To: design team
Subject: kick-off, mobile base with a collaborative arm

University robotics labs want a machine that drives to a bench, picks something up and carries it off while students work beside it. We will build an indoor mobile base that carries a collaborative arm with a gripper, and a console for the operator. We make about 50 a year to order, one or two per customer. Each lab changes things, so a technician must be able to exchange an arm joint or the battery with hand tools. It is a middle-priced product.

Targets:
- At most 600 mm wide and 850 mm long with the arm stowed, and at most 95 kg.
- Lift 2 kg in the gripper, on objects up to 75 mm wide.
- Work on a bench 750 mm high, up to 300 mm in from its front edge, with the base standing against it.
- Drive at 1 m/s on level floors, and cross a square 6 mm door sill.
- Run from its own 24 V supply, rated 700 W, through a two-hour class in rooms up to 30 °C.
- From full speed, stop short of a person standing 1 m ahead. Emergency stops follow ISO 13850 and can be reached from either side.
- One person can push it clear with the key off.

Given interfaces: the tool face is ISO 9409-1-50-4-M6, because labs own tools for it. The console takes a 13.3 inch touch monitor with a VESA 100 mount.

We have our own machine shop and assembly room. Within reach are moulders, foundries, sheet metal and welding shops, printing bureaus, forges, extruders, spring makers, coaters, rubber firms and board assemblers. Drives, sensors and electronics can be bought.

# The design

**1. What the bench asks of the arm**

Three cases set the sizes: the arm stretched level with 2 kg in the fingers, the arm stretched over the front or side of the base, and a stop from full speed.

The object can lie in any direction on the bench, so the arm has six axes. Shoulder to elbow is 290 mm, elbow to wrist 296 mm, and wrist to finger tip 294 mm.

**2. The arm stands at the front, the battery at the rear**

An arm in the middle of the deck would balance best. With the upper arm upright and the forearm near level, it would reach 296 + 294 − 377 = 213 mm past the bumper. For 300 mm it would have to lean out, and it would stand where the console goes. I put it 277 mm ahead of the middle and get about 490 mm in the same pose.

The 7.5 kg battery lies low at the rear as a counterweight. Moments about the front castors, from estimated masses:
- frame +133 N m
- battery +35 N m
- suspension springs −60 N m
- arm and load −53 N m

About 55 N m keep the rear castors down. Sideways it is about 44 N m.

**3. Two sprung wheels between four castors**

Omnidirectional wheels need three or four drives, and the brief asks for no sideways travel. Two 170 mm hub motors at mid-length steer by their difference in speed. Four castors at the corners carry the body and the arm's tipping moment.

Drive wheels fixed to the frame would hang free over a dip. So each sits on a carrier with two ball bushes on 16 mm rods, and moves 13 mm down and 10 mm up. Four springs of about 60 N load the two wheels. With the wheels' own weight, grip is about 0.6 × 330 = 200 N. A stop at 1.6 m/s² needs 84 × 1.6 = 134 N, or 5.7 N m a wheel against 8 N m rated.

The price is the sill. The 36 mm castors keep the body low, but a square 6 mm step asks 1.12 × 249 = 279 N of push, more than the tyres grip. A 3 mm step asks about 165 N.

**4. A frame of flat plates and sawn posts**

A welded frame would need machining after welding to bring its levels true. Four 10 mm aluminium plates on 20 mm square posts need little more than a laser, a saw and drill jigs, which suits 50 a year. Plate thickness gives M5 a full 10 mm of thread. An 8 mm steel plate under the deck spreads the arm's moment.

**5. Six joints in three sizes**

One joint size would be simplest. But shoulder-size units in the last two joints would add about 3 kg at 0.62 m, or 18 N m, and overload the shoulder. Estimated loads at full stretch:

| Axis | Needed | Continuous rating |
|---|---|---|
| Shoulder | 48 N m | 52 N m |
| Elbow | 25 N m | 29 N m |
| Wrist | 8 N m | 10 N m |

The shoulder motor could give 0.8 × 100 × 0.7 = 56 N m, so its reducer sets the limit. The base turn sees no torque from weight and shares the shoulder's size. Each reducer's own crossed roller bearing carries the link. Brakes on the motor shafts hold about twice the load, but for the shoulder's. With the arm stretched sideways, 48 + 44 = 92 N m at the shoulder lift the castors. A brake of 100 N m could do that, and so could the drive, which can peak at 107 N m. So the brake holds 0.6 × 100 = 60 N m, a quarter more than its load, and with the reducer's friction it slips at about 60 / 0.7 = 86 N m. The controller holds the drive to 70 N m, which it reads from the reducer's twist between the joint's two encoder rings.

Every joint has a hollow shaft for the harness, and encoder rings for both motor and output. Links meet in one kind of coupling: a spigot, six radial screws and a silicone band over them. One screw is 10° out of step, so it fits one way only.

The upper arm is a 70 × 3 mm tube. At 48 N m its thinned end sees about 5 MPa.

**6. A gripper whose pads stay parallel**

Pivoting jaws would squeeze a wide object out. Two parallelogram linkages with 61 mm links keep the pads parallel and open to 2 × 61 × sin 45° = 86 mm. An M6 screw drives them and locks itself when power goes. At 0.45 N m it gives about 700 N, and each pad 350 × 13.9 / 61 = 80 N.

**7. Seeing round the waist**

Two lidars stand in the recess round a narrow waist between the tiers, front and rear. A 10 mm slot round each waist corner opens their 270° view along the flanks. The waist posts still shade narrow strips beside the body, where a turning corner could strike a leg. So each bumper runs on round its two corners, and a safety edge along each side joins them, which makes the base 530 + 2 × 27 = 584 mm wide. The corner lights and the side panels' screws lie above them. When the base turns on the spot, its corners keep to 0.15 m/s, from which it stops in about 13 mm, inside the edges' depth.

**8. Supply, stops and cables**

The 24 V, 30 Ah battery feeds the drives through an 80 A fuse and two contactors in series. A converter makes 48 V for the arm. Two stop buttons stand at the two sides of the console. They and both bumpers, each with a side edge in series, reach a safety controller on two channels. The drives brake under power before the contactors open.

A release button lifts the wheel brakes with the key off. The arm's brakes have no such release. Those of shoulder and elbow can be forced, at an estimated 135 N at the stretched tip. A folded arm takes more, so a way to free someone pinned by it is still to be designed.

The harness runs inside the joints as loose cores that take the twist. The camera's cable runs outside, in a band on each tube. Two fans draw air across the electronics: 19 m³/h take away 90 W with a rise of 14 K.

**Making**
- Plates, covers, ducts and console: laser-cut, and bent or welded where needed. Vents and slots cost no tooling.
- Posts, bars and rails: sawn, then drilled in jigs.
- Joint housings, foot and elbow: sand-cast A356, machined at seats and necks. They are hollow, and 300 joint housings a year don't pay for a die.
- Shafts, flanges, motor cases and collars: turned. Shaft seats are ground in one holding.
- Joint caps, gripper body and cable bands: sintered PA12.
- Links and fingers: milled aluminium.
- Bought: motors, reducers, brakes, encoders, bearings, wheels, castors, battery, computer, safety parts, sensors and screen.

**Assembly and service**
1. Fit castors, posts, wheel carriers, rods and springs to the floor plate, then the battery and heavy electrics.
2. Add the tier top with its waist, then the upper floor with tray and fans, then the deck.
3. Close the covers, and fit the console and the foot.
4. Build and test each joint on the bench. Join the arm from the foot outward, threading the harness.
5. Fit flange, gripper and camera, then test the stops.

To exchange a joint, peel back the bands, take out the radial screws, part the power cores in the necks and unplug the signal pairs at the boards, under the caps. The battery slides out at the rear once the end cover and two screws are off and its plugs are pulled.

**Check against the brief**
- Width and length: met, 584 mm over the side edges and 754 mm over the bumpers.
- Mass: met on estimate. The first allowance was 75 kg; the pieces add up to about 84 kg.
- 2 kg in the gripper: to be tested. By estimate the shoulder has only 8% in hand at full stretch.
- 75 mm objects: met, 86 mm.
- Bench: met with the gripper tipped 30° down, over 450 mm in: forearm 296 + gripper 255 + wrist offset 39 − 100 = 490 mm. Pointing straight down, it falls short of 300 mm; the buyer must be asked whether that will do, or the arm must grow.
- 1 m/s: met, 1.1 m/s with the arm stowed. With the arm out, the base is held to 0.15 m/s.
- 6 mm sill: missed. The limit is 3 mm; larger castors would raise the body. Even so they must grow to 75 mm, with the wheel carriers set lower by as much as the body rises, or the drive wheels would hang free. The carriers would then pass through the floor plate, so plate, rods and springs must be laid out anew. Castors of 75 mm ask 0.65 × 249 = 162 N against 200 N of grip, but the front pair carries more than 249 N, so it must be tried on a sill.
- 700 W at 24 V: met, 29 A through an 80 A fuse.
- Two-hour class: to be tested. 720 Wh allow a mean of 360 W. At the rated 700 W they last 62 minutes, so the mean draw must be worked out and the battery sized by it.
- 30 °C rooms: to be tested; about 44 °C in the electronics bay.
- Stop within 1 m: to be tested. Braking takes 1.1² / (2 × 1.6) = 0.38 m, and about 0.55 m with reaction.
- ISO 13850: missed. There is a button on each side. Their heads stand 0.48 m up on a white top; the standard advises 0.6 to 1.7 m and asks for yellow behind them, so both must be raised and backed in yellow.
- Students beside the arm: not shown. The lidars scan 0.23 m above the floor and miss a hand over the bench, so contact forces must be worked out and measured.
- Pushing clear: not shown. The brakes lift only while the battery holds some charge, so a release by hand must be added, and the push for 84 kg worked out.
- Hand tools: met. The time needed is to be tested.
- Tool face and monitor mount: met, four M6 on a 50 mm circle with a 31.5 mm pilot, and M4 at 100 × 100 mm.
- Middle price: not costed.

The shoulder's brake slips only about 6 N m below what tips the base. Each one is measured on the bench, and exchanged unless it slips between 60 and 88 N m. Before anyone works beside it, brake and drive limit must be tested on the base with the arm stretched sideways. Upright, the arm tips the base sooner: its tip is then 1.42 m up, and a level push of 92 / 1.42 = 65 N there lifts the castors with only 57 N m at the shoulder. So the controller must hold the drive lower as the arm rises, which must be worked out and tested too. The brake can't follow, so an arm that has stopped upright remains a risk if someone pushes it. Before it slips, 86 × 1.42 / 0.88 = 139 N m reach the base, so stance or ballast must grow, or the controller must bar that pose. The larger castors' longer trail lowers the 92 N m, so both limits must be worked out again with them.

The larger castors aren't in the model yet: it still has the 36 mm castors, and the wheel carriers at their first height.

design.py (build123d, millimetres) builds the pieces and their assembly, and ends with product, the parts list, where each made piece names the folder of its shop programs. Its other words: bodies: what moves as one, the first standing still; joins: how the copies of a body hold; joints: a tree, each at 0 in the pose drawn; stops: copies that meet at the end of a range; loops: pins that close a linkage; couples: gears, screws, belts and cables; rolls: how it runs on the floor; springs: their two ends; cables: drawn only; order: each copy with the way it comes from, and how far; show: about six seconds of the product at work; along: threaded on before the wire is fixed; yearly: how many are made in a year; spec: the ratings, loads, sizes and flows of such a product; drives: what moves each axis; tools: tool points with their payload. Part 1 of 4:

FILE: design.py
"""Mobile base with a six-axis collaborative arm, a linkage gripper and a console. The arm's end, -x, is the front."""
import math
from collections import defaultdict
from dataclasses import dataclass
from functools import cache

from build123d import *


# ---------------------------------------------------------------- fits and screws
EDGE = 0.4  # lead-in on turned edges
SLIP, BOND, PRESS = 0.04, 0.06, 0.02  # on the diameter, taken on the shaft
LEAD_IN = 0.6  # at the mouth of a bored seat
PRINT_PLAY = 0.35  # each side, against a printed face
PITCH = {2.5: 0.45, 3: 0.5, 4: 0.7, 5: 0.8, 6: 1, 8: 1, 12: 1, 15: 1, 16: 1, 19: 1, 22: 1}
CLEAR = {2.5: 2.9, 3: 3.4, 4: 4.5, 5: 5.5, 6: 6.6}
SINK = 2.24  # ISO 10642 head, in diameters
PANEL_HEAD = 7.5  # ISO 7046 M4 head

# ---------------------------------------------------------------- base
LENGTH, WIDTH, CORNER = 700, 530, 45
PLATE, SKIN, SKIN_BEND, SEAM = 10, 2.5, 4, 0.3
CLEARANCE, LOWER_H, WAIST_H, UPPER_H = 42, 140, 48, 80
FLOOR_Z = CLEARANCE + PLATE  # each level is the top of its plate
TIER_Z = FLOOR_Z + LOWER_H + PLATE
BAY_Z = TIER_Z + WAIST_H + PLATE
DECK_Z = BAY_Z + UPPER_H + PLATE
POST, SIDE_POST_X, END_POST_Y = 20, 284, 195
SIDE_POST_Y, END_POST_X = WIDTH / 2 - SKIN - POST / 2, LENGTH / 2 - SKIN - POST / 2
PANEL_L, TAB_L = 580, 200
LOWER_SCREWS, END_SCREWS, UPPER_SCREWS = (40, 115), (40, 115), (15, 65)  # heights of the panel screws
VENT_D, VENT_PITCH, VENT_COLUMNS, VENT_ROWS = 3, 10, 41, 7
LIGHT_W, LIGHT_L, LIGHT_Z, LIGHT_RIM, LIGHT_BACK = 14, 100, 82, 4, 2.5  # above the bumpers' corners
WAIST_L, WAIST_W, WAIST_R = 572, 388, 12
WAIST_POST_X, WAIST_POST_Y, WAIST_SCREW_Z = WAIST_L / 2 - SKIN - POST / 2, 170, 16
SCAN_X, SCAN_Y, SCAN_Z, SCAN_H = 114, 22, 31, 10  # a slot round each corner of the waist opens all 270 degrees of each lidar, so that their fields cross on the flanks
WINDOW_L, WINDOW_W, WINDOW_R = 440, 280, 20  # through both middle plates
TRAY_L, TRAY_W, TRAY_T, WAY_D, WAY_BORE = 480, 320, 4, 40, 32  # with two grommeted cable ways
HATCH_X, HATCH_L, HATCH_W, HATCH_T, HATCH_R, HATCH_LEDGE = -145, 146, 310, 3, 6, 8
FINGER_NOTCH = 22
CABLE_X, ENTRY_X, ENTRY_SLOT, GROMMET_LIP = -90, -92, (44, 18), 1.5
ENTRY = {"power": (-13, 7), "usb": (-4, 5), "stop": (3, 4), "network": (11, 5.5)}  # the cables through the deck cover: y, diameter
BUMPER_H, BUMPER_OUT, BUMPER_Z, BUMPER_SCREWS = 22, 27, 16, (-160, 0, 160)
SIDE_EDGE_L, SIDE_EDGE_SCREWS, SIDE_EDGE_LEAD = 578, (-200, -95, 95, 200), 240  # they join the bumpers along the sides; their screws keep clear of wheels and posts
BAR_L, BAR_T, BAR_SCREWS, BUMPER_LEAD = 360, 10, (-160, -110, 110, 160), 135  # behind each bumper
RAIL_L, RAIL_Y, RAIL_SCREWS, KEEPER_L, KEEPER_LIP, KEEPER_PLAY = 200, 60, (-80, 80), 150, 8, 0.4  # the battery slides on two rails and under a keeper
PANEL_POST_X, PANEL_POST_L = 115, 70  # behind the side panels
BACKING_L, BACKING_W, BACKING_T, ARM_POST_Y = 96, 210, 8, 90
LIDAR_X, LIDAR_BASE, LIDAR_HOLES, LIDAR_LEAD_Y = 318, 56, 46, 115
FAN, FAN_T, FAN_HOLES, FAN_OPENING, FAN_X, FAN_Z = 60, 25, 50, 57, -160, 44
DUCT_L, DUCT_W, DUCT_FOOT, DUCT_RELIEF = 430, 50, (340, 26), 3  # each fan's bracket is a duct over the whole vent field
DUCT_H = UPPER_H - 1  # it stays clear of the deck, which seats on the posts
DUCT_Y, DUCT_SCREWS = WIDTH / 2 - SKIN - DUCT_W, [(x, 18) for x in (-FAN_X, FAN_X)]

WHEEL_D, RIM_D, WHEEL_W, WHEEL_Y, AXLE_D, AXLE_FLAT = 170, 142, 46, 232, 16, 7
AXLE_BORE = 9  # for the motor's cable and the brake's lead
CARRIER_L, CARRIER_W, CARRIER_Y = 120, 40, 182
CLAMP_L, CLAMP_W, CLAMP_T, CLAMP_SCREWS, CLAMP_GAP = 42, 28, 8, (14, 7.5), 0.5  # a plate drawn down on the axle's flat
ROD_X, ROD_D, BUSH_D, BUSH_L, BUSH_SEAT, BUMP = 42, 16, 28, 70, 37, 10  # LM16LUU ball bushes
DROOP = WHEEL_D / 2 - CARRIER_W / 2 - FLOOR_Z
SPRING_D, SPRING_WIRE, SPRING_COILS, SPRING_FREE, SPRING_SEAT = 36, 2.8, 8, 113, 3
SPRING_L = LOWER_H - DROOP - CARRIER_W - SPRING_SEAT
CASTOR_X, CASTOR_Y, CASTOR_D, CASTOR_W, CASTOR_TRAIL = 256, 196, 36, 46, 14  # for level floors, with steps of 3 mm at most
CASTOR_PLATE, CASTOR_HOLES, CASTOR_HEAD = 76, 60, 40

CONSOLE_X0, CONSOLE_X1, CONSOLE_W, CONSOLE_R, CONSOLE_H, CONSOLE_SLOPE = -31, 329, 336, 20, 182, 14.2
CONSOLE_T, CONSOLE_FLANGE, FLANGE_SCREW_Y = 1.5, 18, (58, 124)
NOTCH_Y, NOTCH_W, NOTCH_H = -100, 25, 28  # an arch for a cable, through the front wall and its flange
CONSOLE_X, CONSOLE_L = (CONSOLE_X0 + CONSOLE_X1) / 2, CONSOLE_X1 - CONSOLE_X0
INSERT_L, INSERT_Z, INSERT_MARGIN, INSERT_EDGE, INSERT_LAP = 298, 15, 14, 5, 12
SCREEN_L, SCREEN_W, SCREEN_T, SCREEN_AT, VESA = 216, 310, 12, 162, 100  # AT: down the slope from the front wall
STOP_AT, STOP_Y, STOP_HEAD, STOP_D = 328, 135, 42, 22
KEY_D, SOCKET_D, SWITCH_Z = 19, 16, 45  # in the console's rear wall
REAR_PARTS = {"Key switch": (-50, KEY_D), "Start button": (-100, KEY_D), "Release button": (100, KEY_D), "Charging socket": (50, SOCKET_D)}  # y, thread
CLINCH_D = 4.2  # shank of an M3 clinch nut


@dataclass(frozen=True)
class Unit:
    """A bought box with an ear at each end: where it stands, its sizes and its screws"""
    x: float
    y: float
    length: float
    width: float
    height: float
    screw: float = 3
    fins: int = 0


EAR, EAR_T, BATTERY_L = 14, 2, 200
BATTERY = Unit(END_POST_X - (BATTERY_L + EAR) / 2, 0, BATTERY_L, 180, 128, 5)  # its rear ear lies on the bumper bar
WHEEL_DRIVER = Unit(-190, 0, 130, 97, 31, 4, 7)
CONTACTORS = Unit(58, 0, 44, 40, 58, 4), Unit(-22, 0, 44, 40, 58, 4)
SAFETY = Unit(-165, 140, 110, 68, 45, 4)
FUSE_BOX = Unit(165, -205, 80, 44, 44, 4)
BRANCH_FUSES = Unit(-42, -95, 80, 44, 36, 4)
COMPUTER = Unit(125, -80, 150, 120, 52, 3, 10)
ROUTER = Unit(150, 95, 100, 70, 26)
ARM_SUPPLY = Unit(-140, -95, 130, 80, 45, 3, 7)
CHOPPER = Unit(-172, 0, 70, 36, 30, 3, 3)
AUX_SUPPLY = Unit(-165, 100, 74, 74, 32, 3, 6)
IMU = Unit(-5, -25, 30, 36, 16)
FLOOR_UNITS, TRAY_UNITS = (WHEEL_DRIVER, *CONTACTORS, SAFETY, FUSE_BOX, BRANCH_FUSES), (COMPUTER, ROUTER, ARM_SUPPLY, CHOPPER, AUX_SUPPLY, IMU)
POWER_AT, POWER_L, POWER_W, POWER_INSET, POWER_SPACER, PCB = (-10, 85), 130, 90, 5, 6, 1.6
POWER_PLUGS = {"battery": (-45, -35), "key": (-25, -35), "release": (-7, -35), "brakes": (19, -35), "precharge": (45, -35),
               "auxiliary": (-42, 35), "arm stop": (-10, 35), "safety": (30, 35), "driver brakes": (52, 21)}


# ---------------------------------------------------------------- arm
@dataclass(frozen=True)
class JointSize:
    """One size of joint. z runs from the housing's output face to the cap, and the side port points to +x."""
    name: str
    r: float  # of the barrel
    height: float  # to the top of the cap
    port_z: float
    rim_z: float  # where the slanted rim crosses the axis
    slant: float
    crown: float  # the cap's edge radius
    side_screw: float
    frame: int  # of the reducer
    gear_d: float
    gear_l: float
    cup_l: float
    gear_pcd: float
    gear_screw: float
    gear_screw_l: float
    out_d: float
    out_pcd: float
    out_screw: float
    out_screw_l: float
    stator_d: float
    stack: float
    winding: float
    gap_d: float
    rotor_bore: float
    case_d: float
    motor_nm: float
    gear_nm: float
    peak_nm: float
    gear_grams: float
    motor_grams: float
    brake_d: float
    brake_l: float
    brake_nm: float

    neck_r = property(lambda s: s.r - BAND_T)
    socket_r = property(lambda s: s.neck_r - NECK_WALL)
    reach = property(lambda s: s.r + 1 + NECK)  # from the axis to the output face of the joint in the port
    seat_z = property(lambda s: s.gear_l + 2 * CASE_FLANGE)
    bay_z = property(lambda s: s.seat_z + 2 * s.gear_screw)
    stack_z = property(lambda s: s.gear_l + CASE_FLANGE + PLATE_PILOT + 1 + s.winding)
    wall_z = property(lambda s: s.stack_z + s.stack + s.winding + 1)
    brake_z = property(lambda s: s.wall_z + CASE_WALL)
    brake_pcd = property(lambda s: s.stator_d - 4)  # its holes open into the motor's room
    encoder_z = property(lambda s: s.brake_z + s.brake_l)
    board_z = property(lambda s: s.encoder_z + sum(SPACERS) + READER_T)
    lug_r = property(lambda s: s.r - LUG_INSET)


NECK, LIP, RUN_GAP, NECK_WALL, BAND_T, SIDE_SCREWS, SIDE_Z, SIDE_SUNK = 12.5, 1, 0.5, 3.5, 2.5, 6, -7, 0.3
SIDE_KEY = 10  # one screw of each coupling is out of step by so many degrees, so that it fits one way only
BAND_STRETCH = 1.025  # a band's bore is drawn as moulded and its outside as it sits
WALL, BLEND, WINDOW, STOCK, CAST_R = 3.5, 6, (18, 11), 1.5, 2  # of the cast housings
LUG_INSET, LUG_D, LUG_SPOT, LUG_ANGLES, CAP_WALL, CAP_GRIP = 5.6, 7, 6.5, (52, 128, 232, 308), 2, 15
MARK_D, MARK_INSET = 1.5, 2  # index marks on both sides of a band: they are lined up to teach the encoder its zero
RATIO, GEAR_SCREWS, PILOT_D, PILOT_H, WEB, FLANGE_RIM, FLANGE_DOWEL_L, SEAL_W = 100, 6, 14, 2, 4, 7, 10, 2.5
DOWEL_PLAY = 0.06  # of a flange's dowels in the reducer, so that the pilot alone centres it
CASE_FLANGE, CASE_WALL, STATOR_RIM, AIR_GAP, LEAD_HOLE, LEAD_WAY = 3, 6, 1.6, 0.6, 5, 7
SPLINE_W, GEAR_SPOT = 7, 1  # the circular spline's width, and the depth of the spot faces under the reducer's screws
PLATE_PILOT, CASE_DOWEL, CASE_PLAY = 1.5, (2, 12), 0.7  # PLAY: round the motor case, milled where the lugs come closer
BEARING, END_PLAY, RING_SHARE = (15, 24, 5), 0.15, 0.16  # 6802; a ring's wall is that share of outside less bore
SHAFT_END, SHAFT_BORE, TUBE_D, TUBE_BORE, TUBE_BUSH, CABLE_BUSH = 14, 11, 10, 8, (12, 10), (6.4, 9.6, 4)
TUBE_GROUND = 9.98  # the cable tube is ground to 10 f7, Ra 0.4, as the journal of its ISO 3547 bush
WAVE_HUB, SHAFT_FLAT, SHAFT_THREAD = (21, 11.5), 0.4, 5  # a flat at each end drives wave generator and brake hub
BRAKE_RIM, BRAKE_BORE, BRAKE_HUB, BRAKE_DISC, SPLINES = 3, 20, 17.8, (1.7, 3.2), 12
NUT_FACE, SHAFT_TOP, RING_TOP, RING_SET, TUBE_TOP = -3, 1.2, 2.5, 4.2, 6  # heights above the brake
RINGS, RING_HUB, READER_D, READER_T, SPACERS = (22, 30), 16, 42, 1, (3, 4)  # the encoder
BOARD_D, BOARD_PCD, BOARD_HOLE, BOARD_NOTCH, CORE_HOLE, CORE_PITCH = 53, 36, 8, 4.3, 1.4, 5.4
DRIVER_PLUGS = {"power in": (-10.5, -1), "power out": (12, -1), "signal in": (-18.5, 9), "signal out": (18.5, 9), "motor": (0, -16), "brake": (7.5, 19), "buttons": (-7, 18.5),
                "encoder": (9, 10), "tool": (-17.5, -0.5)}
SHOULDER = JointSize("Shoulder", 45, 115, 48, 81, 16, 13, 4, 20, 82, 41, 29, 73, 4, 25, 56, 42, 5, 12, 60, 18, 4.5, 43, 33, 65, 0.8, 52, 70, 880, 300, 63, 16, 0.6)  # peak and brake stay below the 92 N m that tip the base with the arm stretched sideways; upright, 57 N m do
ELBOW = JointSize("Elbow", 38, 106, 40, 75, 18, 10, 4, 17, 68, 38, 28, 61, 3, 25, 43, 33, 4, 12, 50, 14, 4, 35, 26, 55, 0.42, 31, 70, 560, 170, 55, 16, 0.55)
WRIST = JointSize("Wrist", 31, 90, 33, 67, 22, 7, 3, 14, 55, 32, 24.5, 49, 2.5, 22, 34, 26, 3, 10, 40, 12, 3, 26, 17, 44, 0.15, 10, 28, 320, 92, 42, 10, 0.14)
SIZES = (SHOULDER, ELBOW, WRIST)
TOOL_PORT_Z = 46  # J6's port lies further from its output than those of J4 and J5

ARM_X, FOOT_H, UPPER_ARM, FOREARM = -277, 146, 290, 296
POSE = (-5, 47, 53.3, -76.5, -92, 38)  # each joint's turn against the part before it
FOOT_FLARE = ((58, 0), (55, 34), (47.5, 78), (45, 116))  # radius, height
FOOT_WALL, FOOT_PCD, FOOT_ANGLES, FOOT_SEAT, FOOT_GROOVE, FOOT_SPOT = 4, 102, (60, 140, 220, 300), 12, 11, 10
BOX_X, BOX_W, BOX_H, BOX_WINDOW, BOX_Z, DRAFT = 49, 72, 113, (44, 84), 56, 1.5
PORT_PANEL, PORT_PANEL_HOLES = (62, 102), (53, 90)
PORTS = {"power": (-9, 21), "stop": (-9, 33), "usb": (-10, 44), "camera": (10, 46), "network": (10, 28), "serial": (0, 64), "aerial": (-14, 86), "radio": (-1, 86)}  # y, z
BEND_Y, BEND_X = 48.5, 44  # the elbow: from J3's output face to the forearm's axis, and from J3's axis to the band
BEND_OUTSIDE = (81, 82.6, 87.3, 92.3, 93.2, 89.5, 81, 72.5, 66.5)  # from the inner corner to the outside, at even angles
BEND_HALF = (37, 37, 37, 36.6, 35.8, 34.6, 33.2, 31.6, 30.5)  # half thickness there
BEND_WALLS = (5.8, 4.4, 4, 4, 4, 4, 4, 4.4, 6.3)
UPPER_TUBE, FORE_TUBE, TUBE_WALL, COLLAR_PLUG, COLLAR_LIP, COLLAR_CONE = 70, 60, 3, 16, 3, 11
COLLAR_PIN, COLLAR_PINS = (3, 6), (90, 270)  # they clock each collar in its tube and back the glue up; flush under the paint
CLIP_W, CLIP_T, CLIP_AT, CLIP_TURN, CAMERA_CABLE = 9, 3, (160, 171), (178, -105), 6
CLIP_SLIT, CLIP_EARS, TAPPING_CORE = 2, 16, 2.3

# the tool: z runs out from J6's output face, the fingers open along x, the camera sits at +y
TOOL_FACE, TOOL_CAVITY, TOOL_PORTS_Z, TOOL_CLOCK = 33, (38, 25.5), 21.5, -25
TOOL_PORT_ANGLES = (-40, -110, 70)  # the socket and two teach buttons
ANGLE_PLUG, PLUG_ELBOW, PLUG_TURN, PLUG_NUT, BOOT_L = (12, 24), 18, 115, 13, 33
ISO_D, ISO_PCD, ISO_PILOT, ISO_RECESS, ISO_DOWEL = 63, 50, 31.5, 6, 6  # ISO 9409-1-50-4-M6
CAMERA, CAMERA_Y, CAMERA_HOLES = (90, 25, 25), 58, 45
ADAPTER_Z, ADAPTER_T = TOOL_FACE + SKIN, 9
BARREL_D, BARREL_WALL, BARREL_END, BARREL_FLOOR, BARREL_PLUG = 67, 2.5, 88, 5, (66, 28)  # plug: z, angle
GEAR_MOTOR, GEAR_MOTOR_PCD, MOTOR_SHAFT, THRUST = (32, 35), 26, 6, (12, 28, 8)  # the 6001 takes 700 N at a grip of 80 N
CIRCLIP_T, CIRCLIP_B, CIRCLIP_LUG, CIRCLIP_HOLE, CIRCLIP_GROOVE, CIRCLIP_LAND = 1, 1.8, 3.3, 1.7, (11.5, 1.1), 0.8  # DIN 471 12 x 1
HEAD_R, HEAD_T, HEAD_Z, HEAD_SLOT_Z, BODY_COLLAR, BODY_PCD = 34, 42, 127, 112, (65, 7), 48
COVER_R, COVER_Z, COVER_BACK, COVER_T, PIVOT_L = 26, 126, 18, 3, 35  # the covers shut the pivot pins in
OUTER_PIVOT, INNER_PIVOT, LINK, LINK_W, LUG_W, PIN, SIDE_PLAY = (25, 125), (12, 148), 61, 22, 10, 4, 0.2  # x, z
OUTER_BOSS, INNER_BOSS, OUTER_FORK, INNER_FORK = 5.5, 4.5, 9, 23
CRANK, SWING, LEAD_D, NUT_L, NUT_W, STOP_COLLAR, STOP_BORE, STOP_PIN = 15, 45, 6, 12, 31, (10, 6), 4.5, 2
FINGER_TIP, FINGER_T, FINGER_W, PAD_L, PAD_T = 248, 17, 20, 30, 2
CRANK_PIN = (-CRANK * math.sin(math.radians(SWING / 2)), -CRANK * math.cos(math.radians(SWING / 2)))
NUT_Z, NUT_STROKE = OUTER_PIVOT[1] + CRANK_PIN[0], -2 * CRANK_PIN[0]
KNUCKLE = (INNER_PIVOT[1] - OUTER_PIVOT[1], INNER_PIVOT[0] - OUTER_PIVOT[0])  # the finger's second pin from its first

LOW, HIGH = (Align.CENTER, Align.CENTER, Align.MIN), (Align.CENTER, Align.CENTER, Align.MAX)
FLIP = Rot(180, 0, 0)


# ================================================================ features that many pieces share
@dataclass
class Holes:
    """Like holes. Each is drilled along -z of its place, which is also the place of its screw."""
    places: list
    d: float
    depth: float
    thread: float = 0  # tapped so deep
    sink: float = 0  # countersunk to this diameter
    reamed: bool = False

    core = property(lambda h: round(h.d - PITCH[h.d], 2) if h.thread else h.d)


def tapped(places, d, thread):
    return Holes(places, d, thread + 3 * PITCH[d], thread)


def sunk(places, d, depth, below=0):
    return Holes(places, CLEAR[d], depth, sink=SINK * d + 2 * below)


def half_section(points):
    with BuildSketch(Plane.XZ) as section:
        with BuildLine():
            Polyline(*points, close=True)
        make_face()
    return section.sketch


def drill(*groups):
    """Cuts groups of holes in the part that is being built."""
    for h in groups:
        r, over = h.core / 2, 1 if h.sink else 0.2
        wall = [(h.sink / 2, 0), (r, r - h.sink / 2)] if h.sink else [(h.d / 2, 0), (h.d / 2, -h.thread), (r, -h.thread)] if h.thread else [(r, 0)]
        bit = Solid.revolve(half_section([(0, over), (wall[0][0] + over * bool(h.sink), over), *wall[1:], (r, -h.depth), (0, -h.depth - 0.6 * r)]).face(), 360, Axis.Z)
        add([bit.moved(place) for place in h.places], mode=Mode.SUBTRACT)


def broken(points, edge=EDGE):
    """A lathe profile (r, z), anticlockwise, with its square outside corners chamfered."""
    out = []
    for a, b, c in zip([points[-1], *points], points, [*points[1:], points[0]]):
        u, v = Vector(b) - Vector(a), Vector(c) - Vector(b)
        if b[0] > 0 and min(u.length, v.length) > 0.3 and u.normalized().cross(v.normalized()).Z > 0.99:
            size = min(edge, 0.4 * u.length, 0.4 * v.length)
            out += [(round(p.X, 3), round(p.Y, 3)) for p in (Vector(b) - u.normalized() * size, Vector(b) + v.normalized() * size)]
        else:
            out.append(b)
    return out


def turned(profile, *holes):
    with BuildPart() as part:
        revolve(half_section(profile), Axis.Z)
        drill(*holes)
    return part.part


def ring(bore, d, z0, z1, edge=0.3):
    return broken([(bore / 2, z0), (d / 2, z0), (d / 2, z1), (bore / 2, z1)], edge)


def polar(r, angle):
    return r * math.cos(math.radians(angle)), r * math.sin(math.radians(angle))


def circle(pcd, count, z, start=0, up=True):
    return [Pos(*polar(pcd / 2, start + 360 * k / count), z) * (Rot() if up else FLIP) for k in range(count)]


def radial(r, z, angles):
    return [Rot(0, 0, a) * Pos(r, 0, z) * Rot(0, 90, 0) for a in angles]


def marks(r, z, angles, frame=Location()):
    return Holes([frame * p for p in radial(r, z, angles)], MARK_D, 0.3)


def four(x, y, at=(0, 0)):
    return [(at[0] + i * x, at[1] + j * y) for i in (-1, 1) for j in (-1, 1)]


def above(points, z=PLATE):
    return [Pos(x, y, z) for x, y in points]


def below(points, z=0):
    return [Pos(x, y, z) * FLIP for x, y in points]


def plate(outline, thickness, *holes):
    with BuildPart() as part:
        extrude(outline, thickness)
        drill(*holes)
    return part.part


def cut_round(points, d):
    """Cuts round holes in the sketch that is being drawn."""
    with Locations(*points):
        Circle(d / 2, mode=Mode.SUBTRACT)


def strip(corners, thickness, radius):
    """The edge view of a bent sheet whose outside runs anticlockwise through the corners."""
    outer = [Vector(c) for c in corners]
    normals = [Vector(0, 0, 1).cross((b - a).normalized()) for a, b in zip(outer, outer[1:])]
    inner = [p + (m + n) * (thickness / (1 + m.dot(n))) for p, m, n in zip(outer, [normals[0], *normals], [*normals, normals[-1]])]
    with BuildSketch() as section:
        with BuildLine():
            FilletPolyline(*outer, radius=radius + thickness)
            FilletPolyline(*inner, radius=radius)
            Line(outer[0], inner[0])
            Line(outer[-1], inner[-1])
        make_face()
    return section.sketch


# ================================================================ base: plates and posts
SIDE_POSTS, END_POSTS = four(SIDE_POST_X, SIDE_POST_Y), four(END_POST_X, END_POST_Y)
WAIST_POSTS = four(WAIST_POST_X, WAIST_POST_Y)
ARM_POSTS = [(ARM_X, -ARM_POST_Y), (ARM_X, ARM_POST_Y)]
PANEL_POSTS = four(PANEL_POST_X, SIDE_POST_Y)
BAR_PLACES = [(side * END_POST_X, y) for side in (-1, 1) for y in BAR_SCREWS]
BATTERY_Z, KEEPER_X = FLOOR_Z + BAR_T, BATTERY.x - BATTERY_L / 2 - EAR - KEEPER_PLAY + KEEPER_LIP - POST / 2
RAILS = [(END_POST_X - POST / 2 - 1 - RAIL_L / 2, y) for y in (-RAIL_Y, RAIL_Y)]
KEEPER_SCREWS = [(-KEEPER_LIP / 2, y) for y in (-RAIL_Y, RAIL_Y)]
BATTERY_BED = [(x + along, y) for x, y in RAILS for along in RAIL_SCREWS] + [(KEEPER_X + x, y) for x, y in KEEPER_SCREWS]
TRAY_WAYS = [(CABLE_X, 0), (60, 15)]
RODS, CASTORS = four(ROD_X, CARRIER_Y), four(CASTOR_X, CASTOR_Y)
CASTOR_SCREWS = [p for c in CASTORS for p in four(CASTOR_HOLES / 2, CASTOR_HOLES / 2, c)]
LIDAR_SCREWS = [(side * (LIDAR_X + k * LIDAR_HOLES / 2), side * k * LIDAR_HOLES / 2) for side in (-1, 1) for k in (-1, 1)]
TRAY_SCREWS = four(TRAY_L / 2 - 10, TRAY_W / 2 - 10)
FAN_SCREWS = [(x, side * (DUCT_Y + y)) for x, y in DUCT_SCREWS for side in (-1, 1)]
POWER_HOLES = four(POWER_L / 2 - POWER_INSET, POWER_W / 2 - POWER_INSET)
POWER_SCREWS = [(POWER_AT[0] + x, POWER_AT[1] + y) for x, y in POWER_HOLES]
FOOT_SCREWS = [polar(FOOT_PCD / 2, a) for a in FOOT_ANGLES]
FOOT_DOWELS = [polar(FOOT_PCD / 2, a) for a in (100, 260)]
FLANGE_X, FLANGE_Y, FLANGE_CORNER = (CONSOLE_L + CONSOLE_FLANGE) / 2, (CONSOLE_W + CONSOLE_FLANGE) / 2, polar(CONSOLE_R + CONSOLE_FLANGE / 2, 45)[0] - CONSOLE_R
FLANGE_HALF = [*[(-FLANGE_X, y) for y in FLANGE_SCREW_Y], (0, FLANGE_Y), (CONSOLE_L / 2 + FLANGE_CORNER, CONSOLE_W / 2 + FLANGE_CORNER)]
FLANGE_SCREWS = [(x, side * y) for side in (-1, 1) for x, y in FLANGE_HALF] + [(FLANGE_X, 0)]  # the last, behind the console
CONSOLE_SCREWS = [(CONSOLE_X + x, y) for x, y in FLANGE_SCREWS]


def ears(unit):
    """A unit's screws about its middle: four on a wide one, two on a narrow one."""
    x = (unit.length + EAR) / 2
    return four(x, unit.width / 2 - 12) if unit.width > 90 else [(-x, 0), (x, 0)]


def unit_screws(unit):
    return [(unit.x + x, unit.y + y) for x, y in ears(unit)]


def at_arm(points):
    return [(ARM_X + x, y) for x, y in points]


def tapped_through(points, d, thickness=PLATE):
    return tapped(above(points, thickness), d, thickness + 2 * PITCH[d])


def tier_outline():
    with BuildSketch() as outline:
        Rectangle(LENGTH, WIDTH)
        chamfer(outline.vertices(), CORNER)
        fillet(outline.vertices(), SKIN + SKIN_BEND)
    return outline.sketch


def floor_outline():
    with BuildSketch() as outline:
        add(tier_outline())
        with Locations((0, -WIDTH / 2), (0, WIDTH / 2)):  # wheel arches
            RectangleRounded(TAB_L + 2 * SEAM, WIDTH - 2 * WHEEL_Y + WHEEL_W + 10, 8, mode=Mode.SUBTRACT)
        cut_round(CASTORS, CASTOR_HEAD + 1)
    return outline.sketch


def frame_outline(lidar_leads=False):
    with BuildSketch() as outline:
        add(tier_outline())
        RectangleRounded(WINDOW_L, WINDOW_W, WINDOW_R, mode=Mode.SUBTRACT)
        if lidar_leads:
            cut_round([(x, LIDAR_LEAD_Y) for x in (-LIDAR_X, LIDAR_X)], 16)
    return outline.sketch


def deck_outline():
    with BuildSketch() as outline:
        add(tier_outline())
        with Locations((HATCH_X, 0)):
            RectangleRounded(HATCH_L - 2 * HATCH_LEDGE, HATCH_W - 2 * HATCH_LEDGE, HATCH_R, mode=Mode.SUBTRACT)
        with Locations((CONSOLE_X, 0)):  # cable way to the console
            RectangleRounded(120, 200, WINDOW_R, mode=Mode.SUBTRACT)
    return outline.sketch


# the guide rods' screws have clearance holes, so that each pair is set parallel by its carrier
FLOOR_HOLES = [sunk(below(SIDE_POSTS + END_POSTS + PANEL_POSTS), 5, PLATE), Holes(below(RODS), CLEAR[5], PLATE), tapped_through(CASTOR_SCREWS + BAR_PLACES + BATTERY_BED, 5),
               *[tapped_through(unit_screws(u), u.screw) for u in FLOOR_UNITS]]
TIER_HOLES = [sunk(above(SIDE_POSTS + END_POSTS), 5, PLATE), sunk(below(WAIST_POSTS), 5, PLATE), Holes(above(RODS), CLEAR[5], PLATE), tapped_through(LIDAR_SCREWS, 3)]
BAY_HOLES = [sunk(below(SIDE_POSTS + END_POSTS + ARM_POSTS + PANEL_POSTS), 5, PLATE), sunk(above(WAIST_POSTS), 5, PLATE), tapped_through(TRAY_SCREWS + FAN_SCREWS, 4)]
DECK_HOLES = [sunk(above(SIDE_POSTS + END_POSTS + ARM_POSTS), 5, PLATE), Holes(above(at_arm(FOOT_SCREWS)), CLEAR[5], PLATE), tapped_through(CONSOLE_SCREWS, 4),
              Holes(above(at_arm(FOOT_DOWELS)), 5, PLATE + 1, reamed=True)]
BACKING_HOLES = [tapped_through(FOOT_SCREWS, 5, BACKING_T), Holes(above([(0, y) for _, y in ARM_POSTS], BACKING_T), CLEAR[5], BACKING_T)]
TRAY_HOLES = [tapped_through([p for u in TRAY_UNITS for p in unit_screws(u)] + POWER_SCREWS, 3, TRAY_T)]
BAR_HOLES = [Holes(above([(0, y) for y in BAR_SCREWS], BAR_T), CLEAR[5], BAR_T), tapped_through([(0, y) for x, y in ears(BATTERY) if x > 0], BATTERY.screw, BAR_T)]
RAIL_HOLES = sunk(above([(x, 0) for x in RAIL_SCREWS], BAR_T), 5, BAR_T, SEAM)
KEEPER_HOLES, KEEPER_GAP = Holes(above(KEEPER_SCREWS, POST), CLEAR[5], POST), BAR_T + EAR_T + KEEPER_PLAY


def make_floor_plate():
    return plate(floor_outline(), PLATE, *FLOOR_HOLES)


def make_tier_top():
    return plate(frame_outline(lidar_leads=True), PLATE, *TIER_HOLES)


def make_upper_floor():
    return plate(frame_outline(), PLATE, *BAY_HOLES)


def rebate_outline():
    with BuildSketch() as outline:
        with Locations((HATCH_X, 0)):
            RectangleRounded(HATCH_L + 2 * SEAM, HATCH_W + 2 * SEAM, HATCH_R + SEAM)
    return outline.sketch


def make_deck():
    with BuildPart() as deck:
        extrude(deck_outline(), PLATE)
        extrude(Pos(0, 0, PLATE) * rebate_outline(), -HATCH_T, mode=Mode.SUBTRACT)
        drill(*DECK_HOLES)
    return deck.part


def make_deck_cover():
    with BuildPart() as cover:
        with BuildSketch():
            RectangleRounded(HATCH_L, HATCH_W, HATCH_R)
            with Locations((ENTRY_X - HATCH_X, 0)):
                SlotOverall(*ENTRY_SLOT, rotation=90, mode=Mode.SUBTRACT)
            with Locations((FINGER_NOTCH + HATCH_LEDGE - HATCH_L / 2, HATCH_W / 2)):
                SlotOverall(2 * (FINGER_NOTCH + HATCH_LEDGE), FINGER_NOTCH, rotation=90, mode=Mode.SUBTRACT)
        extrude(amount=HATCH_T)
    return cover.part


def make_cable_grommet():  # its lips grip the deck cover, and its holes the cables
    with BuildPart() as grommet:
        for z, height, lip in ((-GROMMET_LIP, GROMMET_LIP, GROMMET_LIP), (0, HATCH_T, 0), (HATCH_T, GROMMET_LIP, GROMMET_LIP)):
            with BuildSketch(Plane.XY.offset(z)):
                SlotOverall(*[size + 2 * lip for size in ENTRY_SLOT], rotation=90)
                for y, d in ENTRY.values():
                    cut_round([(0, y)], d)
            extrude(amount=height)
    return grommet.part


def backing_outline():
    with BuildSketch() as outline:
        with Locations((-4, 0)):
            RectangleRounded(BACKING_L, BACKING_W, 10)
    return outline.sketch


def make_backing_plate():  # spreads the arm's moment under the deck
    return plate(backing_outline(), BACKING_T, *BACKING_HOLES)


def tray_outline():
    with BuildSketch() as outline:
        RectangleRounded(TRAY_L, TRAY_W, 8)
        cut_round(TRAY_SCREWS, CLEAR[4])
        cut_round(TRAY_WAYS, WAY_D)
    return outline.sketch


def make_tray():
    return plate(tray_outline(), TRAY_T, *TRAY_HOLES)


def make_tray_grommet():
    r, lip, top = WAY_D / 2, WAY_D / 2 + 3, TRAY_T + GROMMET_LIP
    return turned(broken([(WAY_BORE / 2, -GROMMET_LIP), (lip, -GROMMET_LIP), (lip, 0), (r, 0), (r, TRAY_T), (lip, TRAY_T), (lip, top), (WAY_BORE / 2, top)]))


def make_bumper_bar():  # takes a knock on the bumper into the floor plate
    with BuildPart() as bar:
        Box(POST, BAR_L, BAR_T, align=LOW)
        drill(*BAR_HOLES)
    return bar.part


def make_battery_rail():  # level with the bumper bar
    with BuildPart() as rail:
        Box(RAIL_L, POST, BAR_T, align=LOW)
        drill(RAIL_HOLES)
    return rail.part


def make_battery_keeper():  # its lip holds the battery's front ear down
    with BuildPart() as keeper:
        Box(POST, KEEPER_L, POST, align=LOW)
        with Locations((POST / 2, 0)):
            Box(2 * KEEPER_LIP, KEEPER_L, KEEPER_GAP, align=LOW, mode=Mode.SUBTRACT)
        chamfer(keeper.edges().filter_by(Axis.Y).group_by(Axis.X)[-1].sort_by(Axis.Z)[0], 1)
        drill(KEEPER_HOLES)
    return keeper.part


def post_holes(length, heights):
    """Both ends are tapped, and the face at +x takes a panel's screws."""
    return [tapped([Pos(0, 0, length), FLIP], 5, 8.5), tapped([p for z in heights for p in radial(POST / 2, z, [0])], 4, 10)]


POSTS = {"Lower post": (LOWER_H, sorted({*LOWER_SCREWS, *END_SCREWS})), "Upper post": (UPPER_H, UPPER_SCREWS), "Waist post": (WAIST_H, (WAIST_SCREW_Z,)), "Arm post": (UPPER_H - BACKING_T, ()),
         "Panel post": (PANEL_POST_L, ())}


def make_post(length, heights):
    with BuildPart() as post:
        Box(POST, POST, length, align=LOW)
        drill(*[h for h in post_holes(length, heights) if h.places])
    return post.part


# ================================================================ base: covers
def panel_holes(places):
    return Holes(places, CLEAR[4], SKIN, sink=PANEL_HEAD)


def side_holes(heights):
    return panel_holes(above([(x, y) for x in (-SIDE_POST_X, SIDE_POST_X) for y in heights], SKIN))


def lower_side_outline():
    with BuildSketch() as outline:
        with Locations((0, LOWER_H / 2)):
            Rectangle(PANEL_L, LOWER_H - 2 * SEAM)
        Rectangle(TAB_L, 2 * PLATE)  # hides the wheel arch
    return outline.sketch


def upper_side_outline():
    with BuildSketch() as outline:
        with Locations((0, UPPER_H / 2)):
            Rectangle(PANEL_L, UPPER_H - 2 * SEAM)
            with GridLocations(VENT_PITCH, VENT_PITCH, VENT_COLUMNS, VENT_ROWS):
                Circle(VENT_D / 2, mode=Mode.SUBTRACT)
    return outline.sketch


def make_lower_side():
    return plate(lower_side_outline(), SKIN, side_holes(LOWER_SCREWS), SIDE_EDGE_HOLES)


def make_upper_side():
    return plate(upper_side_outline(), SKIN, side_holes(UPPER_SCREWS))


END_HALF = [(PANEL_L / 2 + SEAM, -WIDTH / 2), (LENGTH / 2 - CORNER, -WIDTH / 2), (LENGTH / 2, CORNER - WIDTH / 2)]
END_PATH = END_HALF + [(x, -y) for x, y in END_HALF[::-1]]
WAIST_PATH = [(-WAIST_L / 2, -SEAM), (-WAIST_L / 2, -WAIST_W / 2), (WAIST_L / 2, -WAIST_W / 2), (WAIST_L / 2, -SEAM)]

def on_corners(z):
    return [Plane((LENGTH / 2 - CORNER / 2, side * (WIDTH - CORNER) / 2, z), (0, 0, 1), (1, side, 0)).location for side in (-1, 1)]


LIGHTS = on_corners(LIGHT_Z)


def facing_x(x, points):
    return [Pos(x, y, z) * Rot(0, math.copysign(90, x), 0) for y, z in points]


def end_holes(heights):
    return panel_holes(facing_x(LENGTH / 2, [(y, z) for y in (-END_POST_Y, END_POST_Y) for z in heights]))


BUMPER_FIXINGS = facing_x(LENGTH / 2, [(y, BUMPER_Z) for y in BUMPER_SCREWS]) + on_corners(BUMPER_Z)
BUMPER_HOLES = Holes(BUMPER_FIXINGS + facing_x(LENGTH / 2, [(y, BUMPER_Z) for y in (-BUMPER_LEAD, BUMPER_LEAD)]), CLEAR[4], SKIN)  # the last two take the leads
BUMPER_TAPS = tapped([Pos(0, 0, -BUMPER_Z) * p * FLIP for p in BUMPER_FIXINGS], 4, 8)
SIDE_EDGE_HOLES = Holes(above([(x, BUMPER_Z) for x in (*SIDE_EDGE_SCREWS, SIDE_EDGE_LEAD)], SKIN), CLEAR[4], SKIN)
SIDE_EDGE_TAPS = tapped(below([(x, 0) for x in SIDE_EDGE_SCREWS]), 4, 8)
WAIST_HOLES = panel_holes([p for x in (-1, 1) for p in facing_x(x * WAIST_L / 2, [(-WAIST_POST_Y, WAIST_SCREW_Z)])])


def make_lower_end():
    with BuildPart() as cover:
        extrude(Pos(0, 0, SEAM) * strip(END_PATH, SKIN, SKIN_BEND), LOWER_H - 2 * SEAM, dir=(0, 0, 1))
        with BuildSketch(*[Plane(place) for place in LIGHTS]):
            SlotOverall(LIGHT_L, LIGHT_W)
        extrude(amount=-SKIN, mode=Mode.SUBTRACT)
        drill(end_holes(END_SCREWS), BUMPER_HOLES)
    return cover.part


def make_upper_end():
    with BuildPart() as cover:
        extrude(Pos(0, 0, SEAM) * strip(END_PATH, SKIN, SKIN_BEND), UPPER_H - 2 * SEAM, dir=(0, 0, 1))
        drill(end_holes(UPPER_SCREWS))
    return cover.part


def make_waist_half():
    with BuildPart() as half:
        extrude(Pos(0, 0, SEAM) * strip(WAIST_PATH, SKIN, WAIST_R - SKIN), WAIST_H - 2 * SEAM, dir=(0, 0, 1))
        with Locations(*[(side * (SCAN_X + WAIST_L / 2), -SCAN_Y, SCAN_Z) for side in (-1, 1)]):
            Box(WAIST_L, WAIST_W, SCAN_H, align=(Align.CENTER, Align.MAX, Align.CENTER), mode=Mode.SUBTRACT)
        drill(WAIST_HOLES)
    return half.part


def make_light_lens():
    with BuildPart() as lens:
        with BuildSketch():
            SlotOverall(LIGHT_L - 2 * SEAM, LIGHT_W - 2 * SEAM)
        extrude(amount=-SKIN)
        with BuildSketch(Plane.XY.offset(-SKIN)):  # glued behind the cover
            SlotOverall(LIGHT_L + 2 * LIGHT_RIM, LIGHT_W + 2 * LIGHT_RIM)
        extrude(amount=-LIGHT_BACK)
    return lens.part


def make_light_strip():
    with BuildPart() as lamp:
        Box(100, 10, 2, align=HIGH)
    return lamp.part


def edge_outline(out):
    """The outline of the base, moved out by so much."""
    with BuildSketch() as outline:
        Rectangle(LENGTH + 2 * out, WIDTH + 2 * out)
        chamfer(outline.vertices(), CORNER + (2 - math.sqrt(2)) * out)
        fillet(outline.vertices(), SKIN_BEND + out)
    return outline.sketch


def make_bumper():  # it runs round both corners of its end
    with BuildPart() as edge:
        extrude(Pos(0, 0, -BUMPER_H / 2) * edge_outline(BUMPER_OUT), BUMPER_H)
        rims = edge.edges().group_by(Axis.Z)
        fillet(rims[0] + rims[-1], BUMPER_H / 2 - 1)
        split(bisect_by=Plane.YZ.offset(PANEL_L / 2 + SEAM))
        extrude(Pos(0, 0, -BUMPER_H) * edge_outline(0), 2 * BUMPER_H, mode=Mode.SUBTRACT)
        drill(BUMPER_TAPS)
    return edge.part


def make_side_edge():  # z points out from the side panel
    with BuildPart() as edge:
        with BuildSketch(Plane.YZ):
            Rectangle(BUMPER_H, BUMPER_OUT, align=(Align.CENTER, Align.MIN))
            fillet(vertices().group_by(Axis.Y)[-1], BUMPER_H / 2 - 1)
        extrude(amount=SIDE_EDGE_L / 2, both=True)
        drill(SIDE_EDGE_TAPS)
    return edge.part


DUCT_PATH, DUCT_ROOT = [(-DUCT_L / 2, DUCT_W - SEAM), (-DUCT_L / 2, 0), (DUCT_L / 2, 0), (DUCT_L / 2, DUCT_W - SEAM)], SKIN + SKIN_BEND
FAN_PLACE = Pos(FAN_X, 0, FAN_Z) * Rot(90, 0, 0)
FAN_BOLTS = Holes([FAN_PLACE * Pos(k * FAN_HOLES / 2, k * FAN_HOLES / 2) for k in (-1, 1)], CLEAR[4], SKIN)


def foot_relief():
    """What the duct's wall gives up for the bend of its foot."""
    with BuildSketch() as outline:
        Rectangle(DUCT_FOOT[0] + DUCT_RELIEF, 2 * DUCT_ROOT)
        with GridLocations(DUCT_FOOT[0] + DUCT_RELIEF, 0, 2, 1):
            SlotOverall(2 * (DUCT_ROOT + DUCT_RELIEF), DUCT_RELIEF, rotation=90)
    return outline.sketch


def make_fan_bracket():  # upper floor, deck and side panel close it, so that all the fan's air passes the vents
    with BuildPart() as bracket:
        extrude(Pos(0, 0, SEAM) * strip(DUCT_PATH, SKIN, SKIN_BEND), DUCT_H - SEAM, dir=(0, 0, 1))
        extrude(Plane.XZ * foot_relief(), SKIN, dir=(0, 1, 0), mode=Mode.SUBTRACT)
        extrude(Plane.YZ * strip([(0, 2 * DUCT_ROOT), (0, 0), (DUCT_FOOT[1], 0)], SKIN, SKIN_BEND), DUCT_FOOT[0] / 2, both=True)
        with Locations(FAN_PLACE):
            Cylinder(FAN_OPENING / 2, SKIN, align=HIGH, mode=Mode.SUBTRACT)
        drill(FAN_BOLTS, Holes(above(DUCT_SCREWS, SKIN), CLEAR[4], SKIN))
    return bracket.part


def make_fan():
    with BuildPart() as fan:
        with BuildSketch():
            RectangleRounded(FAN, FAN, 4)
            Circle(FAN / 2 - 2, mode=Mode.SUBTRACT)
            Circle(12)
            with PolarLocations(FAN / 3, 7):
                Rectangle(FAN / 3 - 2, 6)
            cut_round(four(FAN_HOLES / 2, FAN_HOLES / 2), CLEAR[4])
        extrude(amount=FAN_T)
    return fan.part


def make_unit(unit):
    with BuildPart() as box:
        with BuildSketch():
            RectangleRounded(unit.length + 2 * EAR, unit.width, 3)
            cut_round(ears(unit), CLEAR[unit.screw])
        extrude(amount=EAR_T)
        with BuildSketch():
            RectangleRounded(unit.length, unit.width, 3)
        extrude(amount=unit.height)
        if unit.fins:
            with Locations((0, 0, unit.height)), GridLocations(0, unit.width / (unit.fins + 1), 1, unit.fins):
                Box(unit.length, 6, 8, align=HIGH, mode=Mode.SUBTRACT)
        with Locations((0, -math.copysign(unit.width / 2, unit.y or 1), unit.height / 2)):  # terminals
            Box(0.6 * unit.length, 12, 10)
    return box.part


def make_battery():
    with BuildPart() as battery:
        add(make_unit(BATTERY))
        with BuildSketch(Plane.XY.offset(BATTERY.height / 2)):  # the strap that it is drawn out by
            with Locations((BATTERY_L / 2, 0)):
                RectangleRounded(28, 110, 10)
                RectangleRounded(24, 106, 8, mode=Mode.SUBTRACT)
        extrude(amount=12, both=True)
    return battery.part


def make_lidar():
    with BuildPart() as lidar:
        with BuildSketch():
            RectangleRounded(LIDAR_BASE, LIDAR_BASE, 4)
            cut_round(four(LIDAR_HOLES / 2, LIDAR_HOLES / 2), CLEAR[3])
        extrude(amount=4)
        revolve(half_section([(0, 4), (26, 4), (26, 20), (24, 22), (22, 39), (20, 41), (0, 41)]), Axis.Z)
    return lidar.part


def power_board_outline():
    with BuildSketch() as outline:
        RectangleRounded(POWER_L, POWER_W, 3)
        cut_round(POWER_HOLES, 3.2)
    return outline.sketch


def make_power_board():
    return plate(power_board_outline(), PCB)


# ================================================================ base: wheels
BUSH_PLACES = above([(-ROD_X, 0), (ROD_X, 0)], CARRIER_W / 2)
CARRIER_RODS = Holes(BUSH_PLACES, ROD_D + 4, CARRIER_W + 1)
CARRIER_AXLE = Holes([Pos(0, CARRIER_W / 2, 0) * Rot(-90, 0, 0)], AXLE_D, CARRIER_W + 1, reamed=True)
CARRIER_TAPS = tapped(above(four(*CLAMP_SCREWS), AXLE_FLAT - CLAMP_GAP), 5, 13)
CLAMP_HOLES = Holes(above(four(*CLAMP_SCREWS), CLAMP_T), CLEAR[5], CLAMP_T)
ROD_PROFILE = broken([(0, 0), (ROD_D / 2, 0), (ROD_D / 2, LOWER_H), (0, LOWER_H)], 1)
ROD_HOLES = tapped([Pos(0, 0, LOWER_H), FLIP], 5, 9)
STOP_Z, SEAT_BORE, SEAT_D = BUSH_L - BUSH_SEAT + BUMP - SPRING_L, ROD_D + 0.5, SPRING_D - 2 * SPRING_WIRE - 1.4
SEAT_PROFILE = broken([(SEAT_BORE / 2, STOP_Z), (SEAT_D / 2, STOP_Z), (SEAT_D / 2, 0), (SPRING_D / 2, 0), (SPRING_D / 2, SPRING_SEAT), (SEAT_BORE / 2, SPRING_SEAT)])


def make_wheel_carrier():
    with BuildPart() as carrier:
        Box(CARRIER_L, CARRIER_W, CARRIER_W)
        with Locations(*BUSH_PLACES):
            Cylinder(BUSH_D / 2, BUSH_SEAT, align=HIGH, mode=Mode.SUBTRACT)
        drill(CARRIER_RODS, CARRIER_AXLE)
        mouths = carrier.edges().filter_by(GeomType.CIRCLE)
        chamfer(mouths.group_by(Axis.Z)[-1] + mouths.group_by(Axis.Y)[-1], LEAD_IN)
        with Locations((0, 0, AXLE_FLAT - CLAMP_GAP)):
            Box(CLAMP_L + 1, CARRIER_W, CARRIER_W, align=LOW, mode=Mode.SUBTRACT)
        drill(CARRIER_TAPS)
    return carrier.part

def clamp_outline():
    with BuildSketch() as outline:
        RectangleRounded(CLAMP_L, CLAMP_W, 3)
    return outline.sketch


def make_axle_clamp():  # it lies between the two shoulders of the flat, so the axle can neither turn nor slide; its screws are tightened to 2.5 N m only
    return plate(clamp_outline(), CLAMP_T, CLAMP_HOLES)


def make_guide_rod():
    return turned(ROD_PROFILE, ROD_HOLES)


def make_spring_seat():  # its lower end is the bump stop
    return turned(SEAT_PROFILE)


def make_spring():
    return turned(ring(SPRING_D - 2 * SPRING_WIRE, SPRING_D, 0, SPRING_L))


def make_hub_stator():
    """z points outward from the wheel's middle, and the axle's flat looks along +y."""
    end = CARRIER_Y - CARRIER_W / 2 - WHEEL_Y
    shoulder, r, bore = end + CARRIER_W, AXLE_D / 2 - SLIP / 2, AXLE_BORE / 2
    with BuildPart() as stator:
        revolve(half_section([(bore, end), (r - EDGE, end), (r, end + EDGE), (r, shoulder), (10, shoulder), (10, -4), (40, -4), (40, -13), (58, -13), (58, 13), (40, 13), (40, 4), (10, 4),
                              (10, 15.9), (0, 15.9), (0, 0), (bore, 0)]), Axis.Z)
        with Locations((0, AXLE_FLAT, end + CARRIER_W / 2)):
            Box(AXLE_D, 4, CLAMP_W + 0.4, align=(Align.CENTER, Align.MIN, Align.CENTER), mode=Mode.SUBTRACT)
    return stator.part


def make_hub_rotor():
    w, r = WHEEL_W / 2, RIM_D / 2
    return turned([(10.05, 2 - w), (r - 7, 2 - w), (r - 5, -w), (r, -w), (r, w), (r - 5, w), (r - 7, w - 3), (20, w - 2), (0, w - 2), (0, 16), (10.05, 16), (10.05, 8), (18, 8), (18, 17), (59, 17),
                   (59, -17), (18, -17), (18, -8), (10.05, -8)])


def make_tyre():
    with BuildPart() as tyre:
        with BuildSketch(Plane.XZ):
            with Locations((RIM_D / 2, 0)):
                Rectangle((WHEEL_D - RIM_D) / 2, WHEEL_W, align=(Align.MIN, Align.CENTER))
            fillet(vertices().group_by(Axis.X)[-1], 9)
        revolve(axis=Axis.Z)
    return tyre.part


CASTOR_AXLE = Pos(CASTOR_TRAIL, 0, CASTOR_D / 2 - CLEARANCE)


def make_castor_plate():
    with BuildPart() as top:
        with BuildSketch():
            RectangleRounded(CASTOR_PLATE, CASTOR_PLATE, 6)
            cut_round(four(CASTOR_HOLES / 2, CASTOR_HOLES / 2), CLEAR[5])
        extrude(amount=-3)
        Cylinder(CASTOR_HEAD / 2, 16, align=LOW)
        revolve(half_section([(0, -3), (8.05, -3), (8.05, 4), (15.05, 4), (15.05, 10.1), (0, 10.1)]), Axis.Z, mode=Mode.SUBTRACT)
    return top.part


def make_castor_fork():
    with BuildPart() as fork:
        revolve(half_section([(0, -5.5), (17, -5.5), (17, -3.1), (8, -3.1), (8, 4.05), (15, 4.05), (15, 10.05), (0, 10.05)]), Axis.Z)
        with BuildSketch(Plane.XZ):
            Polygon((-14, -5), (CASTOR_TRAIL - 7, -31), (CASTOR_TRAIL + 8, -31), (CASTOR_TRAIL + 8, -18), (14, -5), align=None)
        extrude(amount=2.9, both=True)
        with Locations(CASTOR_AXLE * Rot(90, 0, 0)):
            Cylinder(4.05, 8, mode=Mode.SUBTRACT)
    return fork.part


def make_castor_wheels():
    r, w = CASTOR_D / 2, CASTOR_W / 2
    return turned(broken([(0, -w), (r, -w), (r, -3), (4, -3), (4, 3), (r, 3), (r, w), (0, w)], 1.5))


# ================================================================ console: own origin under its middle, on the deck
SLOPE = Pos(-CONSOLE_L / 2, 0, CONSOLE_H) * Rot(0, CONSOLE_SLOPE, 0)  # the top's upper face, x down the slope
TAN, COS = math.tan(math.radians(CONSOLE_SLOPE)), math.cos(math.radians(CONSOLE_SLOPE))
CONSOLE_PATH = [(CONSOLE_L / 2, SEAM / 2), (CONSOLE_L / 2, CONSOLE_W / 2), (-CONSOLE_L / 2, CONSOLE_W / 2), (-CONSOLE_L / 2, -CONSOLE_W / 2), (CONSOLE_L / 2, -CONSOLE_W / 2), (CONSOLE_L / 2, -SEAM / 2)]
SCREEN_SCREWS = four(VESA / 2, VESA / 2, (SCREEN_AT, 0))  # VESA 100
SCREEN_TAPS = tapped(below(four(VESA / 2, VESA / 2)), 4, 6)
STOPS = [(STOP_AT, -STOP_Y), (STOP_AT, STOP_Y)]
SWITCHES = {name: Holes(facing_x(CONSOLE_L / 2, [(y, SWITCH_Z)]), d + 0.3, CONSOLE_T) for name, (y, d) in REAR_PARTS.items()}


def wall_top(x):
    return CONSOLE_H - CONSOLE_T / COS - (x + CONSOLE_L / 2) * TAN


def insert_corners(inset):
    x, z, drop = INSERT_L / 2 - inset, INSERT_Z + inset, INSERT_MARGIN + inset / COS
    return [(-x, z), (x, z), (x, wall_top(x) - drop), (-x, wall_top(-x) - drop)]


INSERT_SCREWS = [*insert_corners(INSERT_EDGE), (0, INSERT_Z + INSERT_EDGE), (0, wall_top(0) - INSERT_MARGIN - INSERT_EDGE / COS)]
INSERT_NUTS = Holes([Pos(x, side * CONSOLE_W / 2, z) * Rot(-90 * side, 0, 0) for side in (-1, 1) for x, z in INSERT_SCREWS], CLINCH_D, CONSOLE_T)


def insert_outline(inset=0):
    with BuildSketch() as outline:
        Polygon(*insert_corners(inset), align=None)
        fillet(outline.vertices(), 4)
    return outline.sketch


def notch_outline():
    with BuildSketch() as outline:
        SlotOverall(2 * NOTCH_H, NOTCH_W, rotation=90)
    return outline.sketch


def make_console_wall():
    with BuildPart() as wall:
        extrude(Pos(0, 0, CONSOLE_T) * strip(CONSOLE_PATH, CONSOLE_T, CONSOLE_R - CONSOLE_T), CONSOLE_H, dir=(0, 0, 1))
        split(bisect_by=Plane(SLOPE).offset(-CONSOLE_T), keep=Keep.BOTTOM)
        extrude(Plane.XZ * insert_outline(INSERT_LAP), CONSOLE_W, both=True, mode=Mode.SUBTRACT)
        extrude(Plane.YZ * Pos(NOTCH_Y, 0) * notch_outline(), CONSOLE_L, dir=(-1, 0, 0), mode=Mode.SUBTRACT)
        drill(INSERT_NUTS, *SWITCHES.values())
    return wall.part


def make_console_top():
    with BuildPart() as top:
        with BuildSketch():
            RectangleRounded(CONSOLE_L / COS, CONSOLE_W, CONSOLE_R, align=(Align.MIN, Align.CENTER))
            cut_round(STOPS, STOP_D + 0.3)
            cut_round(SCREEN_SCREWS, CLEAR[4])
            cut_round([(SCREEN_AT, 0)], 40)  # the screen's leads
        extrude(amount=-CONSOLE_T)
    return top.part


def make_console_flange():
    with BuildPart() as flange:
        with BuildSketch():
            RectangleRounded(CONSOLE_L + 2 * CONSOLE_FLANGE, CONSOLE_W + 2 * CONSOLE_FLANGE, CONSOLE_R + CONSOLE_FLANGE)
            RectangleRounded(CONSOLE_L - 20, CONSOLE_W - 20, CONSOLE_R - 10, mode=Mode.SUBTRACT)
            with Locations((-CONSOLE_L / 2, NOTCH_Y)):
                Rectangle(3 * CONSOLE_FLANGE, NOTCH_W, mode=Mode.SUBTRACT)
            cut_round(FLANGE_SCREWS, CLEAR[4])
        extrude(amount=CONSOLE_T)
    return flange.part


def make_console_insert():
    with BuildPart() as insert:
        with BuildSketch():
            add(insert_outline())
            cut_round(INSERT_SCREWS, CLEAR[3])
        extrude(amount=CONSOLE_T)
    return insert.part


def make_screen():
    with BuildPart() as screen:
        with BuildSketch():
            RectangleRounded(SCREEN_L, SCREEN_W, 3)
        extrude(amount=SCREEN_T)
        chamfer(screen.edges().group_by(Axis.Z)[-1], 1.5)
        with Locations((0, 0, SCREEN_T)):
            Box(SCREEN_L - 36, SCREEN_W - 24, 0.8, align=HIGH, mode=Mode.SUBTRACT)
        drill(SCREEN_TAPS, Holes([Pos(x, side * SCREEN_W / 2, 5) * Rot(-90 * side, 0, 0) for x, side in four(SCREEN_L / 2 - 34, 1)], 3.5, 2))
    return screen.part


def make_stop_body():
    return turned([(0, -16), (STOP_D / 2, -16), (STOP_D / 2, 0), (15, 0), (15, 9), (14, 12), (0, 12)])


def make_stop_head():
    r = STOP_HEAD / 2
    return turned([(0, 12), (16, 12), (16, 22), (r - 1, 23), (r, 24), (r, 27), (r - 2, 28.5), (r / 2, 29.6), (0, 30)])


def make_stop_contacts():  # the lock ring with its two opening contacts
    with BuildPart() as block:
        Cylinder(15, 16, align=HIGH)
        with Locations((0, 0, -16)):
            Box(30, 30, 24, align=HIGH)
        Cylinder(STOP_D / 2, 15.5, align=HIGH, mode=Mode.SUBTRACT)
    return block.part


def make_panel_part(d, flange, proud, length, cavity=None):
    """A round switch or socket: its flange bears on z = 0 and its thread points to -z."""
    mouth = [(cavity[0] / 2, proud), (cavity[0] / 2, proud - cavity[1]), (0, proud - cavity[1])] if cavity else [(0.35 * d, proud), (0.35 * d, proud + 0.8), (0, proud + 0.8)]
    return turned(broken([(0, -length), (d / 2, -length), (d / 2, 0), (flange / 2, 0), (flange / 2, proud), *mouth]))


def make_panel_nut(d):
    with BuildPart() as nut:
        with BuildSketch():
            RegularPolygon(d / 2 + 2, 6, major_radius=False)
            Circle(d / 2, mode=Mode.SUBTRACT)
        extrude(amount=-3)
    return nut.part


# ================================================================ arm: the coupling that all links share
# A coupling's frame has z = 0 at the joint's output face. The spigot points to -z into the neck of the next part,
# six radial screws hold it, and a band covers them.
NECK_END = -RUN_GAP - LIP
SIDE_ANGLES = [30 + 360 * k / SIDE_SCREWS + SIDE_KEY * (k == SIDE_SCREWS // 2) for k in range(SIDE_SCREWS)]


def port(size, port_z=None):
    """The coupling in a housing's side port."""
    return Plane((size.reach, 0, port_z or size.port_z), (0, 0, 1), (1, 0, 0)).location


def neck_holes(size, frame):
    return sunk([frame * p for p in radial(size.neck_r, SIDE_Z, SIDE_ANGLES)], size.side_screw, NECK_WALL + 0.5, SIDE_SUNK)


def spigot_holes(size):
    return tapped(radial(size.socket_r, SIDE_Z, SIDE_ANGLES), size.side_screw, FLANGE_RIM + 2 * PITCH[size.side_screw])
